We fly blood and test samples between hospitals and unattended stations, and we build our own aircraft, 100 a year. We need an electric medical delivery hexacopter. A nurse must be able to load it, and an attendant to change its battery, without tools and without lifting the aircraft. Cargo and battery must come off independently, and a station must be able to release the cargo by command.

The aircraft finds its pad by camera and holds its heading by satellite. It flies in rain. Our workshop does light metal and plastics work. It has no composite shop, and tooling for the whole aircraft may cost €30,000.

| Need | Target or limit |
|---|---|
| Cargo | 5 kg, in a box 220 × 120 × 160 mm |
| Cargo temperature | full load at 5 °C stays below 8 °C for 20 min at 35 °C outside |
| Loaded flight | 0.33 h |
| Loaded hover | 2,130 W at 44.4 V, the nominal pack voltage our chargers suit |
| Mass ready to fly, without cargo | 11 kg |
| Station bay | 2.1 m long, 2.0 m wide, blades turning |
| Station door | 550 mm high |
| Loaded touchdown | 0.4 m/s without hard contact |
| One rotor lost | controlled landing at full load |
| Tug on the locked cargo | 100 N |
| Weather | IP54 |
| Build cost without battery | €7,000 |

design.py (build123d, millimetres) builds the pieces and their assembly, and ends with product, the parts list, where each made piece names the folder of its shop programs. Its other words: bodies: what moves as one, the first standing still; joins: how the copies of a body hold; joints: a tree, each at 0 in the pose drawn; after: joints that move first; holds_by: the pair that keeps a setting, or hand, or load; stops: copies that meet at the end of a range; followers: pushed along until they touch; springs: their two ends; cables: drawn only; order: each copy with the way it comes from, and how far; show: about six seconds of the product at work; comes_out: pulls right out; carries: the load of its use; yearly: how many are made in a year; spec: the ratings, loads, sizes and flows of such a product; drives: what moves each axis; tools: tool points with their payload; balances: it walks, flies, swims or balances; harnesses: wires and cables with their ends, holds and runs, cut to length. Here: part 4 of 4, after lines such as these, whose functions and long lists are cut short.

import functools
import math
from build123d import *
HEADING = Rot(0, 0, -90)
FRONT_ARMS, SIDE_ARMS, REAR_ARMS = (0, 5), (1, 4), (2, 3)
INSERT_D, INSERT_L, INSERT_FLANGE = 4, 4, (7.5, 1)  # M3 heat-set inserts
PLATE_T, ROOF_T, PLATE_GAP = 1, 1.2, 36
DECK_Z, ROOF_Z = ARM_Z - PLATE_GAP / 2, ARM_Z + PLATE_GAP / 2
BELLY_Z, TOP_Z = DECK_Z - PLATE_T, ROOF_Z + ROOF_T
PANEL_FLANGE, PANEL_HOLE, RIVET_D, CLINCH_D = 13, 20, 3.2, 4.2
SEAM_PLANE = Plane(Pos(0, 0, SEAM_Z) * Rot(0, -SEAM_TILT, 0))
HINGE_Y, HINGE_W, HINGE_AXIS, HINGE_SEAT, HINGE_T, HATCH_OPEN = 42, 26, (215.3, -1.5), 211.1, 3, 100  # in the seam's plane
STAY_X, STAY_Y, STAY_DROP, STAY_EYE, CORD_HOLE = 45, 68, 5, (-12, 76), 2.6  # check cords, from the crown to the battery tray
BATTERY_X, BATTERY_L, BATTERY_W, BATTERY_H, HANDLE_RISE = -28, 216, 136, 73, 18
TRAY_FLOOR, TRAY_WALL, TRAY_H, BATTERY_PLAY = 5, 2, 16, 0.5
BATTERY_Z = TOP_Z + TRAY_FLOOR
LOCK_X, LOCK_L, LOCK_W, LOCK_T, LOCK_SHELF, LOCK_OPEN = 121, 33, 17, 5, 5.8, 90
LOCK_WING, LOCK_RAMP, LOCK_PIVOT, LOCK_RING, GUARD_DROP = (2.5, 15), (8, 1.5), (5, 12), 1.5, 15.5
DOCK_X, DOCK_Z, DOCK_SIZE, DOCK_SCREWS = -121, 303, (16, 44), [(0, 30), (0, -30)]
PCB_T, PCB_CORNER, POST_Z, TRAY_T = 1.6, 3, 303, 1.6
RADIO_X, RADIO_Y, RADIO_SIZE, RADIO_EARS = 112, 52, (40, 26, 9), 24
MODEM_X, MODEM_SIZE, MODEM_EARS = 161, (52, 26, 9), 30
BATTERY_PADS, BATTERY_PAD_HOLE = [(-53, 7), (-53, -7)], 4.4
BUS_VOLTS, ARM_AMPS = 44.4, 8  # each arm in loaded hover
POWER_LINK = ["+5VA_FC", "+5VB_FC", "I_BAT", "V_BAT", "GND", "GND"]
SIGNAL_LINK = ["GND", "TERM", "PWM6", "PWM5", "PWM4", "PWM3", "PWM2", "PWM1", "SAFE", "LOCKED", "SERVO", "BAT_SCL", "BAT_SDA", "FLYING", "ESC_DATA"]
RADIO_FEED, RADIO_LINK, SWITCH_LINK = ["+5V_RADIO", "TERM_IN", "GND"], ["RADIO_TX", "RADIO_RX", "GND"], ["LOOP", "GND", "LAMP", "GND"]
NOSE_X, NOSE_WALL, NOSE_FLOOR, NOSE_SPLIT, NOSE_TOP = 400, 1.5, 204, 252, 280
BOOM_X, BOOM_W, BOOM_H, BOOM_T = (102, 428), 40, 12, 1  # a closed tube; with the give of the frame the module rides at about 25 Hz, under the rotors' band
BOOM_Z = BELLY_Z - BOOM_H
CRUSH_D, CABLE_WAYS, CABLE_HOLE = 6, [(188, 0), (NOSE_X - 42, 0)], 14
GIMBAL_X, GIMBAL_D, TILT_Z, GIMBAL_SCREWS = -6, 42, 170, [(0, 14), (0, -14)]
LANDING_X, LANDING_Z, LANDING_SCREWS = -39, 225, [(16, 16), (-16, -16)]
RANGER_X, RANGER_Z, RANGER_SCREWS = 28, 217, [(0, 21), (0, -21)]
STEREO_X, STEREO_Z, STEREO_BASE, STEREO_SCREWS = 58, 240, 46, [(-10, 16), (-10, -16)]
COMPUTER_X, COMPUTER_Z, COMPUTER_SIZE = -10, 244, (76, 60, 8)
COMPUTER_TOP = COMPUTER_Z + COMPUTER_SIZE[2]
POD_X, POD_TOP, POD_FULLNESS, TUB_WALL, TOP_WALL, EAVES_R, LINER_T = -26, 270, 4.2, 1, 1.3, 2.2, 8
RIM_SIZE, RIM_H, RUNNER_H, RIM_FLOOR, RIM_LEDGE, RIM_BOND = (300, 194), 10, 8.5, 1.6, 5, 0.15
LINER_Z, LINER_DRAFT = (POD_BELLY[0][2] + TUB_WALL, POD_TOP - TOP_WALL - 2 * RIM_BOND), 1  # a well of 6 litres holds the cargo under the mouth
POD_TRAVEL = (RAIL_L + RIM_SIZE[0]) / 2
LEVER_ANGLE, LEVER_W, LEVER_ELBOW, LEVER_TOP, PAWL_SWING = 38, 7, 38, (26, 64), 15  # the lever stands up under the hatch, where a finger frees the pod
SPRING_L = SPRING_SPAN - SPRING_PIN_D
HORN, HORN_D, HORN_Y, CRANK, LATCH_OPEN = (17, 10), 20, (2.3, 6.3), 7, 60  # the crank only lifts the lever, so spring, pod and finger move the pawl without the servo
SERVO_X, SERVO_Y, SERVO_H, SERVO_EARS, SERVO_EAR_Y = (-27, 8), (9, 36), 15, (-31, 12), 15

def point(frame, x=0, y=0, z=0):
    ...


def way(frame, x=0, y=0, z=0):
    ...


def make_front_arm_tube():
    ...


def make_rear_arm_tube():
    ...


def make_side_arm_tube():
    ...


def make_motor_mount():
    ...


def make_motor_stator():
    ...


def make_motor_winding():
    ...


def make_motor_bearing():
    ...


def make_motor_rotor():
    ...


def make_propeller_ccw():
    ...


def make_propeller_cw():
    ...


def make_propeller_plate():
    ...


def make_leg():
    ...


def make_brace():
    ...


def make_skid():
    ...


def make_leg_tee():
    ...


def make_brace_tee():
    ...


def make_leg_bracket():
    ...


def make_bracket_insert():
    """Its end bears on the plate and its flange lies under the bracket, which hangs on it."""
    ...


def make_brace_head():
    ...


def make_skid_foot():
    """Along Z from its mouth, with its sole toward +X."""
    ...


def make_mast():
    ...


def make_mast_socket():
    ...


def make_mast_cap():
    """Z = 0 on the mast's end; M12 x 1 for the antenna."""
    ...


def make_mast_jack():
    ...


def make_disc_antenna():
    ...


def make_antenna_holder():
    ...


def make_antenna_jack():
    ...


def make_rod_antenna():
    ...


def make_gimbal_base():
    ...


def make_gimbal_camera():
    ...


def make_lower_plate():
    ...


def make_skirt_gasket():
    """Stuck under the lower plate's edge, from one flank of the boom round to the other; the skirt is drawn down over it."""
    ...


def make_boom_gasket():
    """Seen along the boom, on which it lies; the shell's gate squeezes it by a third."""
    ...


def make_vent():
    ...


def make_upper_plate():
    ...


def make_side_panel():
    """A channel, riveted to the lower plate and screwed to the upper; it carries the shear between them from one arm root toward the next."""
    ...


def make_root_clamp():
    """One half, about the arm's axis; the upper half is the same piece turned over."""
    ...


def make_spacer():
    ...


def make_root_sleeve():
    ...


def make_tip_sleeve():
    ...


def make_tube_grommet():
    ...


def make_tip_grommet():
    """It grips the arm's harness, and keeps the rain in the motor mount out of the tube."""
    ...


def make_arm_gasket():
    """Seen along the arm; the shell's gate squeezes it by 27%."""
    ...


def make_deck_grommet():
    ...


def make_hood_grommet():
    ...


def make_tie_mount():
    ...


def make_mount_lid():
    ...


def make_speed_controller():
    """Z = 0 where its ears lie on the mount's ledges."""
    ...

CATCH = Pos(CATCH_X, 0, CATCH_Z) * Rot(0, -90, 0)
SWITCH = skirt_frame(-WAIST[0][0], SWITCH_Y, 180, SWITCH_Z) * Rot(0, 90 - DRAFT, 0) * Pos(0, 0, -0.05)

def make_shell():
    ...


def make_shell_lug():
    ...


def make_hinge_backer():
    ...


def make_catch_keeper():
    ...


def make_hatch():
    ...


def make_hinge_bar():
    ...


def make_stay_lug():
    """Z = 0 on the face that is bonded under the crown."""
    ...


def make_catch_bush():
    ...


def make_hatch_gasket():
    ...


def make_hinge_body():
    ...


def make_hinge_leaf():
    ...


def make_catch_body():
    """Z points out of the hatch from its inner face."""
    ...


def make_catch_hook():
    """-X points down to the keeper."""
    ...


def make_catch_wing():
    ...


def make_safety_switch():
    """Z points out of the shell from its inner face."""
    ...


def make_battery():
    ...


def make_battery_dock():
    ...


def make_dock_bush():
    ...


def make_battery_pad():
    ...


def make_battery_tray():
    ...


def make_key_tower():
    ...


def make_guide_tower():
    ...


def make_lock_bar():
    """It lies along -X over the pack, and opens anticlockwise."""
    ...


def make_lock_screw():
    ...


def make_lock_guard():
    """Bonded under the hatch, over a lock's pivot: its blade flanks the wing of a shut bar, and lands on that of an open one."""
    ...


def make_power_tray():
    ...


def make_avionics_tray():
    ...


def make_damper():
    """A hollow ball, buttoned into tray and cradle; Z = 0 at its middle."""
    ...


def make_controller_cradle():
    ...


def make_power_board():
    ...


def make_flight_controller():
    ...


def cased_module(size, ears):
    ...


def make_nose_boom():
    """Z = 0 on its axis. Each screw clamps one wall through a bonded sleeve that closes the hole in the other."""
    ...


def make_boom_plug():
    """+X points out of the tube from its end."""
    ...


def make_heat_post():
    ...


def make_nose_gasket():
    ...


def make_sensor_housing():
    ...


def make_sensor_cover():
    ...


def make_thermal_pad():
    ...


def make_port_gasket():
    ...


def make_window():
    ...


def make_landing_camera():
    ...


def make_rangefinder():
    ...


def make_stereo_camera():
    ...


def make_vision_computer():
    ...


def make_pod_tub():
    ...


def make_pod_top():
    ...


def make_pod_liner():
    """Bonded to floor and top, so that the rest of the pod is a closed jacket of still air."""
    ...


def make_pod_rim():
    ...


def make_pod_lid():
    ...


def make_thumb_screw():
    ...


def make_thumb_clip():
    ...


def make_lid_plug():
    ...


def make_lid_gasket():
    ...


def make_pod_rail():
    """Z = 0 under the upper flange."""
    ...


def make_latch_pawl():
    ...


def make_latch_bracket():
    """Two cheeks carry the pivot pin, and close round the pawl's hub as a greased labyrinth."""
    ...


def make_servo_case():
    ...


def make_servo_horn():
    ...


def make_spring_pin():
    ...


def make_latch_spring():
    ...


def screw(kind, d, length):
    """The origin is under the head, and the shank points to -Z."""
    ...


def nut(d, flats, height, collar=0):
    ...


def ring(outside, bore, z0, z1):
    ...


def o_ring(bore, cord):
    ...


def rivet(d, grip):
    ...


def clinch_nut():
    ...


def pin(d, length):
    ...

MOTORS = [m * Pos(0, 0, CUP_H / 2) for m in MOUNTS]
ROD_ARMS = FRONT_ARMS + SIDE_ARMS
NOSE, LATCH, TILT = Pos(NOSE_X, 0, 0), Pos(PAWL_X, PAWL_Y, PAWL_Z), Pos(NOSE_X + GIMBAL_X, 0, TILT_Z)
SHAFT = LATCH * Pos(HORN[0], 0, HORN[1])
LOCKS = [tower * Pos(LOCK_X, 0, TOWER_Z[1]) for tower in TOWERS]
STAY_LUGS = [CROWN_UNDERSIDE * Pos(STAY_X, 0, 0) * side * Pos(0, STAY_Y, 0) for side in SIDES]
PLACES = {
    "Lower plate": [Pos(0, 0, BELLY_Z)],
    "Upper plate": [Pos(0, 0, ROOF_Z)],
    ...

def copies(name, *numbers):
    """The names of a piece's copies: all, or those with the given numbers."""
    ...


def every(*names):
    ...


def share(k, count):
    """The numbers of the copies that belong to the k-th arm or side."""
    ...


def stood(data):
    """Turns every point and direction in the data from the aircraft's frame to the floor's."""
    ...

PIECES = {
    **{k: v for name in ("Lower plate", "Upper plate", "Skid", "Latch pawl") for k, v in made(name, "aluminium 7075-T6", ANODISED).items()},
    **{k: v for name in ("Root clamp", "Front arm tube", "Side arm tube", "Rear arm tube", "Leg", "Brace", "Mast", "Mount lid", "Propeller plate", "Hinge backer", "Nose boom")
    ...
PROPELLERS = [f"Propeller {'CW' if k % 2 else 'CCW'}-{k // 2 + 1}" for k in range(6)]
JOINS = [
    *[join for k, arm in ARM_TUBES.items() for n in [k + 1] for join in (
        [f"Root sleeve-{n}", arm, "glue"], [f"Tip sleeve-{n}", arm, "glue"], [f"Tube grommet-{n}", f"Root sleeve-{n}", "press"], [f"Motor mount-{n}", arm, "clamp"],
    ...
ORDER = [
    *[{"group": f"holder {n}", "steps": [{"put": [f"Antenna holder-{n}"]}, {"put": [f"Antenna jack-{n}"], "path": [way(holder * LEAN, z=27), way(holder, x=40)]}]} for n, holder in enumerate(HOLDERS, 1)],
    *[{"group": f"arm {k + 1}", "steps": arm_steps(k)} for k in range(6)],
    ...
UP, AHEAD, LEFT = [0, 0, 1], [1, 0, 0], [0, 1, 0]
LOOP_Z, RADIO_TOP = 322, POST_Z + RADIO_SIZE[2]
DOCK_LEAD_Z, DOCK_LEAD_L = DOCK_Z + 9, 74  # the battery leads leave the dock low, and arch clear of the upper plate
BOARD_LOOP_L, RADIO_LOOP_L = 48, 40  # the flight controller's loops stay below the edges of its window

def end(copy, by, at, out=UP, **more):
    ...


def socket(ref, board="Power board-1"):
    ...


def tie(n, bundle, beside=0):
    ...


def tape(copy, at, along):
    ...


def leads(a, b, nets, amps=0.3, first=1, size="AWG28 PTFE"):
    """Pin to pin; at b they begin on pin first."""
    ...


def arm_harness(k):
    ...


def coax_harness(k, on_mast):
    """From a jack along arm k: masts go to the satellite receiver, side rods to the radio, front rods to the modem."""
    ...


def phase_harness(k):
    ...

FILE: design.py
def jumper(name, a, b, run, nets, amps=0.3):
    """A slack loop to the flight controller, which leaves it free on its dampers."""
    return {"name": name, "after": "Cradle screw-1", "ends": {"a": a, "b": b}, "runs": [["a", *run, "b"]], "wires": leads("a", "b", nets, amps)}


def port(x, y, pins, row):
    return end("Vision computer-1", f"JST GH {pins}", (NOSE_X + COMPUTER_X + x, y, COMPUTER_TOP), row=row)


FC, USB, DOCK_FACE = "Flight controller-1", ["+5V_USB", "D-", "D+", "GND"], DOCK_X + DOCK_SIZE[0] / 2
SENSOR_LEADS = [  # unit, where its lead leaves it and which way, port, length, guide, nets
    ("Landing camera", (LANDING_X - 8.5, 0, LANDING_Z + 3.5), (-1, 0, 0), port(-33.5, 0, 4, LEFT), 55, (-60, 0, 250), USB),
    ("Stereo camera", (STEREO_X, 0, STEREO_Z + 6), UP, port(33.5, 0, 5, LEFT), 52, (42, 0, 264), USB + ["SYNC"]),
    ("Gimbal base", (GIMBAL_X, 0, NOSE_FLOOR), UP, port(4, 25, 6, AHEAD), 90, (GIMBAL_X, 41, 245), USB + ["TILT_TX", "TILT_RX"]),
    ("Rangefinder", (RANGER_X, -8, RANGER_Z + 5), UP, port(8, -25, 3, AHEAD), 80, (4, -41, 245), ["+5V_USB", "RANGE", "GND"])]
HARNESSES = [
    *[harness(k) for harness in (phase_harness, arm_harness) for k in range(6)],
    *[coax_harness(k, on_mast) for arms, on_mast in ((SIDE_ARMS, True), (ROD_ARMS, False)) for k in arms],
    {"name": "Battery", "after": "Post screw-1",
     "ends": {**{pole: end("Battery dock-1", "lead", (DOCK_FACE, y, DOCK_LEAD_Z), AHEAD) for pole, (_, y) in zip(("plus", "minus"), BATTERY_PADS)},
              "vbat": socket("J1") | {"out": UP}, "gnd": socket("J2") | {"out": UP},
              "pack": end("Battery dock-1", "lead", (DOCK_FACE, 15, ROOF_Z - 12), AHEAD, row=LEFT, pitch=1), "data": socket("J9")},
     "runs": [["plus", DOCK_LEAD_L, "vbat"], ["minus", DOCK_LEAD_L, "gnd"], {"via": ["pack", 76, "data"], "cover": "twisted"}],
     "wires": [["VBAT", "plus.1", "vbat.1", "AWG8 silicone red", 6 * ARM_AMPS], ["GND", "minus.1", "gnd.1", "AWG8 silicone black", 6 * ARM_AMPS],
               *leads("data", "pack", ["BAT_SCL", "BAT_SDA", "GND", "GND"], 0.01)]},
    jumper("Controller power", socket("J3"), socket("J1", FC), [BOARD_LOOP_L, [70, 26, LOOP_Z]], POWER_LINK, 0.5),
    jumper("Controller signals", socket("J4"), socket("J2", FC), [BOARD_LOOP_L, [70, -18, LOOP_Z]], SIGNAL_LINK, 0.05),
    jumper("Receiver", socket("J3", FC), end("Satellite receiver-1", "JST GH 4", (RADIO_X + 6, RADIO_Y - 5, RADIO_TOP), row=AHEAD), [RADIO_LOOP_L, [RADIO_X + 16, 35, LOOP_Z]], ["+5V_GNSS", "GNSS_TX", "GNSS_RX", "GND"], 0.2),
    {"name": "Radio", "after": "Cradle screw-1", "runs": [["feed", 85, [80, -40, LOOP_Z], "radio"], ["link", RADIO_LOOP_L, [RADIO_X + 16, -35, LOOP_Z], "radio"]],
     "ends": {"feed": socket("J10") | {"keyed": "label"}, "link": socket("J4", FC) | {"keyed": "label"}, "radio": end("Backup radio-1", "JST GH 6", (RADIO_X + 6, 5 - RADIO_Y, RADIO_TOP), row=AHEAD)},
     "wires": leads("feed", "radio", RADIO_FEED, 0.4) + leads("link", "radio", RADIO_LINK, 0.01, 4)},
    {"name": "Servo", "after": "Post screw-1", "holds": {"deck": tie(11, 2.4)}, "runs": [["servo", 80, [-135, 36, 313], "deck", 55, "board"]],
     "ends": {"board": socket("J6"), "servo": end("Servo case-1", "lead", point(SHAFT, SERVO_X[1], SERVO_Y[1] - 4, 0), AHEAD, row=UP, pitch=1.6)},
     "wires": leads("board", "servo", ["SERVO", "+5V_LATCH", "GND"], 1, size="AWG24 silicone")},
    {"name": "Switches", "after": "Post screw-1", "holds": {"deck": tie(12, 2.4)},
     "ends": {"locked": socket("J7"), "sensor": end("Latch sensor-1", "lead", point(PLACES["Latch sensor"][0], z=22), (0, -1, 0), row=UP, pitch=0.9),
              "safe": socket("J8"), "switch": end("Safety switch-1", "JST GH 4", point(SWITCH, z=-12), way(SWITCH, z=-1), row=LEFT)},
     "runs": [["sensor", 70, [-140, -54, 318], "deck", 60, "locked"], ["switch", 125, [-165, -58, 312], [-125, -43, 310], "deck", 55, "safe"]],
     "wires": leads("locked", "sensor", ["+5V_SENSOR", "LOCKED", "GND"], 0.02) + leads("safe", "switch", SWITCH_LINK, 0.01)},
    {"name": "Nose", "after": "Cover screw, thread lock-1",
     "ends": {"supply": socket("J5"), "serial": socket("J5", FC), "modem": end("Modem-1", "JST GH 4", (MODEM_X - 7, -8, RADIO_TOP), row=LEFT),
              "computer": port(24, 0, 11, LEFT) | {"fitted_in_place": True}},
     "holds": {"tray": tape("Avionics tray-1", (128, 34.5, DECK_Z + TRAY_T + 1.2), AHEAD), "fork": {"at": [MODEM_X + 13, 0, LOOP_Z + 2], "along": AHEAD},
               "hood": {"at": point(NOSE, -28, 6, 271), "along": AHEAD}},
     "runs": [["supply", 90, [75, 35, 316], "tray", 75, [150, 22, LOOP_Z], "fork"], ["serial", 55, "fork"], {"via": ["modem", 27, "fork"], "cover": "twisted"},
              {"via": ["fork", 235, *[[x + dx, y, BOOM_Z + z] for (x, y), way_through in zip(CABLE_WAYS, (((-2, 18), (14, 5)), ((-14, 7), (2, -2)))) for dx, z in way_through], "hood"], "cover": "braid"},  # the USB pair stays twisted inside the braid
              ["hood", 85, [NOSE_X - 8, 24, 270], "computer"]],
     "wires": leads("supply", "computer", ["+12V_NOSE", "+12V_NOSE", "GND", "GND"], 0.6) + leads("serial", "computer", ["CPU_TX", "CPU_RX", "GND"], 0.01, 5) + leads("modem", "computer", USB, 0.6, 8, "AWG26 PTFE")},
    *[{"name": f"Sensors {n}", "after": "Module screw-10", "ends": {"unit": end(f"{name}-1", "lead", point(NOSE, *at), out, row=plug["row"], pitch=0.9), "port": plug},
       "runs": [{"via": ["unit", length, point(NOSE, *guide), "port"], "cover": "twisted"}], "wires": leads("port", "unit", [net if net in (USB[0], "GND") else f"{net}{n}" for net in nets])}
      for n, (name, at, out, plug, length, guide, nets) in enumerate(SENSOR_LEADS, 1)],
]

if __name__ == "__main__":
    def placed(name, piece):
        return [HEADING * place * piece for place in PLACES[name]]

    assembly = Compound(children=[
        *placed("Lower plate", make_lower_plate()),  # Lower plate
        *placed("Upper plate", make_upper_plate()),  # Upper plate
        *placed("Root clamp", make_root_clamp()),  # Root clamp
        *placed("Clamp dowel", pin(3, 8)),  # Clamp dowel
        *placed("Clamp bolt, thread lock", screw("ISO4762", 3, 45)),  # Clamp bolt, thread lock
        *placed("Clamp nut", nut(3, 5.5, 2.4, 4)),  # Clamp nut
        *placed("Spacer", make_spacer()),  # Spacer
        *placed("Spacer screw, thread lock", screw("ISO7380", 3, 8)),  # Spacer screw, thread lock
        *placed("Side panel", make_side_panel()),  # Side panel
        *placed("Panel rivet", rivet(RIVET_D, 2 * PLATE_T)),  # Panel rivet
        *placed("Panel nut", clinch_nut()),  # Panel nut
        *placed("Panel screw, thread lock", screw("ISO7380", 3, 6)),  # Panel screw, thread lock
        *placed("Skirt gasket", make_skirt_gasket()),  # Skirt gasket
        *placed("Boom gasket", make_boom_gasket()),  # Boom gasket
        *placed("Vent", make_vent()),  # Vent
        *placed("Tie mount", make_tie_mount()),  # Tie mount
        *placed("Front arm tube", make_front_arm_tube()),  # Front arm tube
        *placed("Side arm tube", make_side_arm_tube()),  # Side arm tube
        *placed("Rear arm tube", make_rear_arm_tube()),  # Rear arm tube
        *placed("Root sleeve", make_root_sleeve()),  # Root sleeve
        *placed("Tip sleeve", make_tip_sleeve()),  # Tip sleeve
        *placed("Tube grommet", make_tube_grommet()),  # Tube grommet
        *placed("Tip grommet", make_tip_grommet()),  # Tip grommet
        *placed("Arm gasket", make_arm_gasket()),  # Arm gasket
        *placed("Motor mount", make_motor_mount()),  # Motor mount
        *placed("Pinch bolt, thread lock", screw("ISO4762", 3, 12)),  # Pinch bolt, thread lock
        *placed("Key screw, thread lock", screw("ISO7380", 3, 6)),  # Key screw, thread lock
        *placed("Mount lid", make_mount_lid()),  # Mount lid
        *placed("Mount lid screw, thread lock", screw("ISO7380", 3, 6)),  # Mount lid screw, thread lock
        *placed("Speed controller", make_speed_controller()),  # Speed controller
        *placed("Controller screw, thread lock", screw("ISO7380", 3, 6)),  # Controller screw, thread lock
        *placed("Motor stator", make_motor_stator()),  # Motor stator
        *placed("Motor winding", make_motor_winding()),  # Motor winding
        *placed("Motor bearing", make_motor_bearing()),  # Motor bearing
        *placed("Motor rotor", make_motor_rotor()),  # Motor rotor
        *placed("Motor screw, thread lock", screw("ISO7380", 4, 8)),  # Motor screw, thread lock
        *placed("Propeller CCW", make_propeller_ccw()),  # Propeller CCW
        *placed("Propeller CW", make_propeller_cw()),  # Propeller CW
        *placed("Propeller plate", make_propeller_plate()),  # Propeller plate
        *placed("Hub screw, thread lock", screw("ISO4762", 3, 16)),  # Hub screw, thread lock
        *placed("Leg bracket", make_leg_bracket()),  # Leg bracket
        *placed("Bracket insert", make_bracket_insert()),  # Bracket insert
        *placed("Leg", make_leg()),  # Leg
        *placed("Leg tee", make_leg_tee()),  # Leg tee
        *placed("Brace", make_brace()),  # Brace
        *placed("Brace tee", make_brace_tee()),  # Brace tee
        *placed("Brace head", make_brace_head()),  # Brace head
        *placed("Head washer", ring(7, 3.2, 0, 0.5)),  # Head washer
        *placed("Head bolt", screw("ISO4762", 3, 16)),  # Head bolt
        *placed("Head nut", nut(3, 5.5, 2.4, 4)),  # Head nut
        *placed("Skid", make_skid()),  # Skid
        *placed("Skid foot", make_skid_foot()),  # Skid foot
        *placed("Cross bolt", screw("ISO7380", 3, 30)),  # Cross bolt
        *placed("Cross nut", nut(3, 5.5, 2.4, 4)),  # Cross nut
        *placed("Mast socket", make_mast_socket()),  # Mast socket
        *placed("Mast", make_mast()),  # Mast
        *placed("Mast cap", make_mast_cap()),  # Mast cap
        *placed("Mast jack", make_mast_jack()),  # Mast jack
        *placed("Disc antenna", make_disc_antenna()),  # Disc antenna
        *placed("Antenna holder", make_antenna_holder()),  # Antenna holder
        *placed("Antenna jack", make_antenna_jack()),  # Antenna jack
        *placed("Rod antenna", make_rod_antenna()),  # Rod antenna
        *placed("Shell", make_shell()),  # Shell
        *placed("Shell lug", make_shell_lug()),  # Shell lug

        *placed("Shell insert", ring(INSERT_D, 3, -INSERT_L, 0)),  # Shell insert
        *placed("Shell screw, nylon patch", screw("ISO7380", 3, 6)),  # Shell screw, nylon patch
        *placed("Safety switch", make_safety_switch()),  # Safety switch
        *placed("Switch nut", nut(10, 16, 5)),  # Switch nut
        *placed("Hatch", make_hatch()),  # Hatch
        *placed("Hatch gasket", make_hatch_gasket()),  # Hatch gasket
        *placed("Hinge body", make_hinge_body()),  # Hinge body
        *placed("Hinge leaf", make_hinge_leaf()),  # Hinge leaf
        *placed("Hinge backer", make_hinge_backer()),  # Hinge backer
        *placed("Hinge bar", make_hinge_bar()),  # Hinge bar
        *placed("Stay lug", make_stay_lug()),  # Stay lug
        *placed("Hinge screw", screw("ISO7380", 3, 12)),  # Hinge screw
        *placed("Hinge nut", nut(3, 5.5, 2.4, 4)),  # Hinge nut
        *placed("Hatch insert", ring(INSERT_D, 3, -INSERT_L, 0)),  # Hatch insert
        *placed("Hatch screw, nylon patch", screw("ISO7380", 3, 6)),  # Hatch screw, nylon patch
        *placed("Catch bush", make_catch_bush()),  # Catch bush
        *placed("Catch keeper", make_catch_keeper()),  # Catch keeper
        *placed("Catch body", make_catch_body()),  # Catch body
        *placed("Catch hook", make_catch_hook()),  # Catch hook
        *placed("Catch nut", nut(10, 16, 5)),  # Catch nut
        *placed("Catch wing", make_catch_wing()),  # Catch wing
        *placed("Wing screw, thread lock", screw("ISO7380", 3, 6)),  # Wing screw, thread lock
        *placed("Battery", make_battery()),  # Battery
        *placed("Battery tray", make_battery_tray()),  # Battery tray
        *placed("Battery pad", make_battery_pad()),  # Battery pad
        *placed("Key tower", make_key_tower()),  # Key tower
        *placed("Guide tower", make_guide_tower()),  # Guide tower
        *placed("Tower screw", screw("TAPPING", 2.9, 9.5)),  # Tower screw
        *placed("Battery dock", make_battery_dock()),  # Battery dock
        *placed("Dock bush", make_dock_bush()),  # Dock bush
        *placed("Lock bar", make_lock_bar()),  # Lock bar
        *placed("Lock ring", o_ring(LOCK_PIVOT[0], LOCK_RING)),  # Lock ring
        *placed("Lock screw", make_lock_screw()),  # Lock screw
        *placed("Lock nut", nut(4, 7, 3.2, 5)),  # Lock nut
        *placed("Lock guard", make_lock_guard()),  # Lock guard
        *placed("Power tray", make_power_tray()),  # Power tray
        *placed("Power board", make_power_board()),  # Power board
        *placed("Avionics tray", make_avionics_tray()),  # Avionics tray
        *placed("Deck screw", screw("TAPPING", 2.9, 9.5)),  # Deck screw
        *placed("Post screw", screw("TAPPING", 2.9, 9.5)),  # Post screw
        *placed("Damper", make_damper()),  # Damper
        *placed("Controller cradle", make_controller_cradle()),  # Controller cradle
        *placed("Flight controller", make_flight_controller()),  # Flight controller
        *placed("Cradle screw", screw("TAPPING", 2.2, 6.5)),  # Cradle screw
        *placed("Satellite receiver", cased_module(RADIO_SIZE, RADIO_EARS)),  # Satellite receiver
        *placed("Backup radio", cased_module(RADIO_SIZE, RADIO_EARS)),  # Backup radio
        *placed("Modem", cased_module(MODEM_SIZE, MODEM_EARS)),  # Modem
        *placed("Nose boom", make_nose_boom()),  # Nose boom
        *placed("Boom plug", make_boom_plug()),  # Boom plug
        *placed("Boom sleeve", ring(CRUSH_D, 3.2, 0, BOOM_H - BOOM_T)),  # Boom sleeve
        *placed("Boom bolt, thread lock", screw("ISO7380", 3, 20)),  # Boom bolt, thread lock
        *placed("Boom nut", nut(3, 5.5, 2.4, 4)),  # Boom nut
        *placed("Deck grommet", make_deck_grommet()),  # Deck grommet
        *placed("Sensor cover", make_sensor_cover()),  # Sensor cover
        *placed("Cover insert", ring(INSERT_D, 3, -INSERT_L, 0)),  # Cover insert
        *placed("Cover screw, thread lock", screw("ISO7380", 3, 16)),  # Cover screw, thread lock
        *placed("Hood grommet", make_hood_grommet()),  # Hood grommet
        *placed("Port gasket", make_port_gasket()),  # Port gasket
        *placed("Heat post", make_heat_post()),  # Heat post
        *placed("Thermal pad", make_thermal_pad()),  # Thermal pad
        *placed("Sensor housing", make_sensor_housing()),  # Sensor housing
        *placed("Nose gasket", make_nose_gasket()),  # Nose gasket
        *placed("Housing screw", screw("TAPPING", 2.9, 9.5)),  # Housing screw
        *placed("Window", make_window()),  # Window
        *placed("Landing camera", make_landing_camera()),  # Landing camera
        *placed("Rangefinder", make_rangefinder()),  # Rangefinder
        *placed("Stereo camera", make_stereo_camera()),  # Stereo camera
        *placed("Vision computer", make_vision_computer()),  # Vision computer
        *placed("Module screw", screw("TAPPING", 2.2, 6.5)),  # Module screw
        *placed("Gimbal base", make_gimbal_base()),  # Gimbal base
        *placed("Gimbal camera", make_gimbal_camera()),  # Gimbal camera
        *placed("Gimbal screw, thread lock", screw("ISO7380", 3, 6)),  # Gimbal screw, thread lock
        *placed("Pod rail", make_pod_rail()),  # Pod rail
        *placed("Rail bolt", screw("ISO7380", 4, 10)),  # Rail bolt
        *placed("Rail nut", nut(4, 7, 3.2, 5)),  # Rail nut
        *placed("Pod tub", make_pod_tub()),  # Pod tub
        *placed("Pod top", make_pod_top()),  # Pod top
        *placed("Pod liner", make_pod_liner()),  # Pod liner
        *placed("Pod rim", make_pod_rim()),  # Pod rim
        *placed("Rim screw", screw("TAPPING", 2.9, 9.5)),  # Rim screw
        *placed("Rim insert", ring(INSERT_D, 3, -INSERT_L, 0)),  # Rim insert
        *placed("Lid gasket", make_lid_gasket()),  # Lid gasket
        *placed("Pod lid", make_pod_lid()),  # Pod lid
        *placed("Lid plug", make_lid_plug()),  # Lid plug
        *placed("Thumb screw", make_thumb_screw()),  # Thumb screw
        *placed("Thumb clip", make_thumb_clip()),  # Thumb clip
        *placed("Latch bracket", make_latch_bracket()),  # Latch bracket
        *placed("Latch pawl", make_latch_pawl()),  # Latch pawl
        *placed("Pivot pin", pin(4, 16)),  # Pivot pin
        *placed("Spring pin", make_spring_pin()),  # Spring pin
        *placed("Latch spring", make_latch_spring()),  # Latch spring
        *placed("Servo case", make_servo_case()),  # Servo case
        *placed("Servo horn", make_servo_horn()),  # Servo horn
        *placed("Horn screw, thread lock", screw("ISO4762", 3, 5)),  # Horn screw, thread lock
        *placed("Servo screw", screw("TAPPING", 2.2, 6.5)),  # Servo screw
        *placed("Latch sensor", pin(4, 22)),  # Latch sensor
    ])

ROTOR_JOINTS = [f"rotor {k + 1}" for k in range(6)]
LOCK_JOINTS = [(1, "front lock", "Key tower-1"), (2, "rear lock", "Guide tower-1")]

product = {
    "name": "Medical delivery hexacopter drone",
    "yearly": 100,
    "pieces": PIECES,
    "bodies": {
        "airframe": ["Lower plate-1"],
        **{name: [f"Motor rotor-{k + 1}", PROPELLERS[k], f"Propeller plate-{k + 1}", *copies("Hub screw, thread lock", *share(k, 2))] for k, name in enumerate(ROTOR_JOINTS)},
        "camera": ["Gimbal camera-1"],
        "crank": every("Servo horn", "Horn screw, thread lock"),
        "pawl": ["Latch pawl-1", "Spring pin-1"],
        "pod": every("Pod tub", "Pod top", "Pod liner", "Pod rim", "Rim screw", "Rim insert", "Lid gasket", "Pod lid", "Lid plug", "Thumb screw", "Thumb clip"),
        "hatch": every("Hatch", "Hinge leaf", "Hatch insert", "Hatch screw, nylon patch", "Hinge bar", "Stay lug", "Lock guard", "Catch bush", "Catch body", "Catch nut"),
        "catch": every("Catch hook", "Catch wing", "Wing screw, thread lock"),
        "front lock": ["Lock bar-1"],
        "rear lock": ["Lock bar-2"],
        "battery": ["Battery-1"],
    },
    "joins": JOINS,
    "joints": stood([
        *[{"name": name, "type": "hinge", "on": "airframe", "moves": name, "at": point(MOTORS[k], z=12), "axis": [0, 0, 1]} for k, name in enumerate(ROTOR_JOINTS)],
        {"name": "camera tilt", "type": "hinge", "on": "airframe", "moves": "camera", "at": point(TILT, y=-16), "axis": [0, 1, 0], "range": [-20, 90]},
        {"name": "pod latch", "type": "hinge", "on": "airframe", "moves": "crank", "at": point(SHAFT, y=SERVO_Y[0]), "axis": [0, -1, 0], "range": [0, LATCH_OPEN]},
        {"name": "pawl", "type": "hinge", "on": "airframe", "moves": "pawl", "at": point(LATCH), "axis": [0, -1, 0], "range": [0, PAWL_SWING]},
        {"name": "pod", "type": "slide", "on": "airframe", "moves": "pod", "at": [0, 0, POD_TOP + RIM_LEDGE], "axis": [-1, 0, 0], "range": [0, POD_TRAVEL],
         "after": {"pod latch": LATCH_OPEN}, "comes_out": True, "holds_by": ["Latch pawl-1", "Pod rim-1"]},
        {"name": "hatch", "type": "hinge", "on": "airframe", "moves": "hatch", "at": point(SEAM_PLANE.location, HINGE_AXIS[0], 0, HINGE_AXIS[1]), "axis": [0, 1, 0], "range": [0, HATCH_OPEN],
         "after": {"catch": 90}, "holds_by": ["Hinge body-1", "Hinge leaf-1"]},
        {"name": "catch", "type": "hinge", "on": "hatch", "moves": "catch", "at": point(CATCH), "axis": [1, 0, 0], "range": [0, 90], "holds_by": ["Catch body-1", "Catch hook-1"]},
        *[{"name": name, "type": "hinge", "on": "airframe", "moves": name, "at": point(LOCKS[n - 1]), "axis": [0, 0, 1], "range": [0, LOCK_OPEN],
           "after": {"catch": 90, "hatch": HATCH_OPEN}, "holds_by": [f"Lock ring-{n}", f"Lock bar-{n}"]}
          for n, name, _ in LOCK_JOINTS],
        {"name": "battery", "type": "slide", "on": "airframe", "moves": "battery", "at": [BATTERY_X, 0, BATTERY_Z], "axis": [0, 0, 1], "range": [0, 110],
         "after": {"catch": 90, "hatch": HATCH_OPEN, "front lock": LOCK_OPEN, "rear lock": LOCK_OPEN}, "comes_out": True, "holds_by": "hand"},  # lifted out by hand; in flight the lock bars press it on its pads
    ]),
    "followers": [{"joint": "pawl", "between": ["Latch pawl-1", "Horn screw, thread lock-1"], "toward": -1}],
    "stops": [
        {"joint": "pawl", "at": 0, "between": ["Latch pawl-1", "Latch bracket-1"]},
        {"joint": "pod", "at": 0, "between": ["Pod rim-1", "Pod rail-1"]},
        {"joint": "hatch", "at": 0, "between": ["Hatch-1", "Hatch gasket-1"]},
        {"joint": "hatch", "at": HATCH_OPEN, "between": ["Hinge leaf-1", "Hinge body-1"]},  # the check cords come taut just before, and take a hand's push
        {"joint": "catch", "at": 0, "between": ["Catch hook-1", "Catch keeper-1"]},
        {"joint": "battery", "at": 0, "between": ["Battery-1", "Battery pad-1"]},
        *[{"joint": name, "at": at, "between": [f"Lock bar-{n}", post]} for n, name, post in LOCK_JOINTS for at in (0, LOCK_OPEN)],
    ],
    "springs": stood([{"copy": "Latch spring-1", "from": ["pawl", point(PLACES["Latch spring"][0])], "to": ["airframe", point(PLACES["Latch spring"][0], z=SPRING_L)]}]),
    "cables": stood([{"d": 2, "finish": "black fabric", "through": [["airframe", [BATTERY_X + STAY_EYE[0], s * STAY_EYE[1], TOP_Z + TRAY_H], UP], ["hatch", point(lug, 0, 2, -STAY_DROP), [0, -0.3 * s, 1]]]}
                     for s, lug in zip((1, -1), STAY_LUGS)]),  # the hatch's check cords, knotted behind their eyes; about 370 long, they lie slack under the shut hatch
    "drives": [
        *[{"joint": name, "by": [f"Motor stator-{k + 1}", f"Motor rotor-{k + 1}"], "rated": 1.05, "peak": 1.75, "speed": 4900 * 6} for k, name in enumerate(ROTOR_JOINTS)],
        {"joint": "camera tilt", "by": ["Gimbal base-1", "Gimbal camera-1"], "rated": 0.02, "peak": 0.05, "speed": 90},
        {"joint": "pod latch", "by": ["Servo case-1", "Servo horn-1"], "rated": 0.6, "peak": 2, "speed": 120},
    ],
    "tools": stood([{"on": "Pod liner-1", "at": [0, 0, LINER_Z[0] + LINER_T], "payload_kg": 5}]),
    "carries": [{"on": ["Pod tub-1"], "newtons": 49}],
    "balances": True,  # in flight, on its rotors; on the ground it stands on its skids
    "harnesses": stood(HARNESSES),
    "order": stood(ORDER),
    "show": [
        {"move": {**{name: 1440 * (-1) ** k for k, name in enumerate(ROTOR_JOINTS)}, "camera tilt": 90}, "seconds": 3, "steady": True},
        {"move": {"pod latch": LATCH_OPEN, "camera tilt": 0, "catch": 90}, "seconds": 0.5},
        {"move": {"pod": 200, "hatch": 70}, "seconds": 1.2},
        {"move": {"pod": 0, "hatch": 0}, "seconds": 1.2},
        {"move": {"pod latch": 0, "catch": 0}, "seconds": 0.5},
    ],
    # IP54: gaskets close skirt, gates, hatch and nose, a greased labyrinth the pawl's slot; both rooms breathe through membranes
    "spec": {"grams": 11000, "size": [None, None, 490], "volts": 44.4, "watts": 2130, "run_hours": 0.33, "ip": 54, "use": "vehicle, outdoor", "rpm": 3430},
}
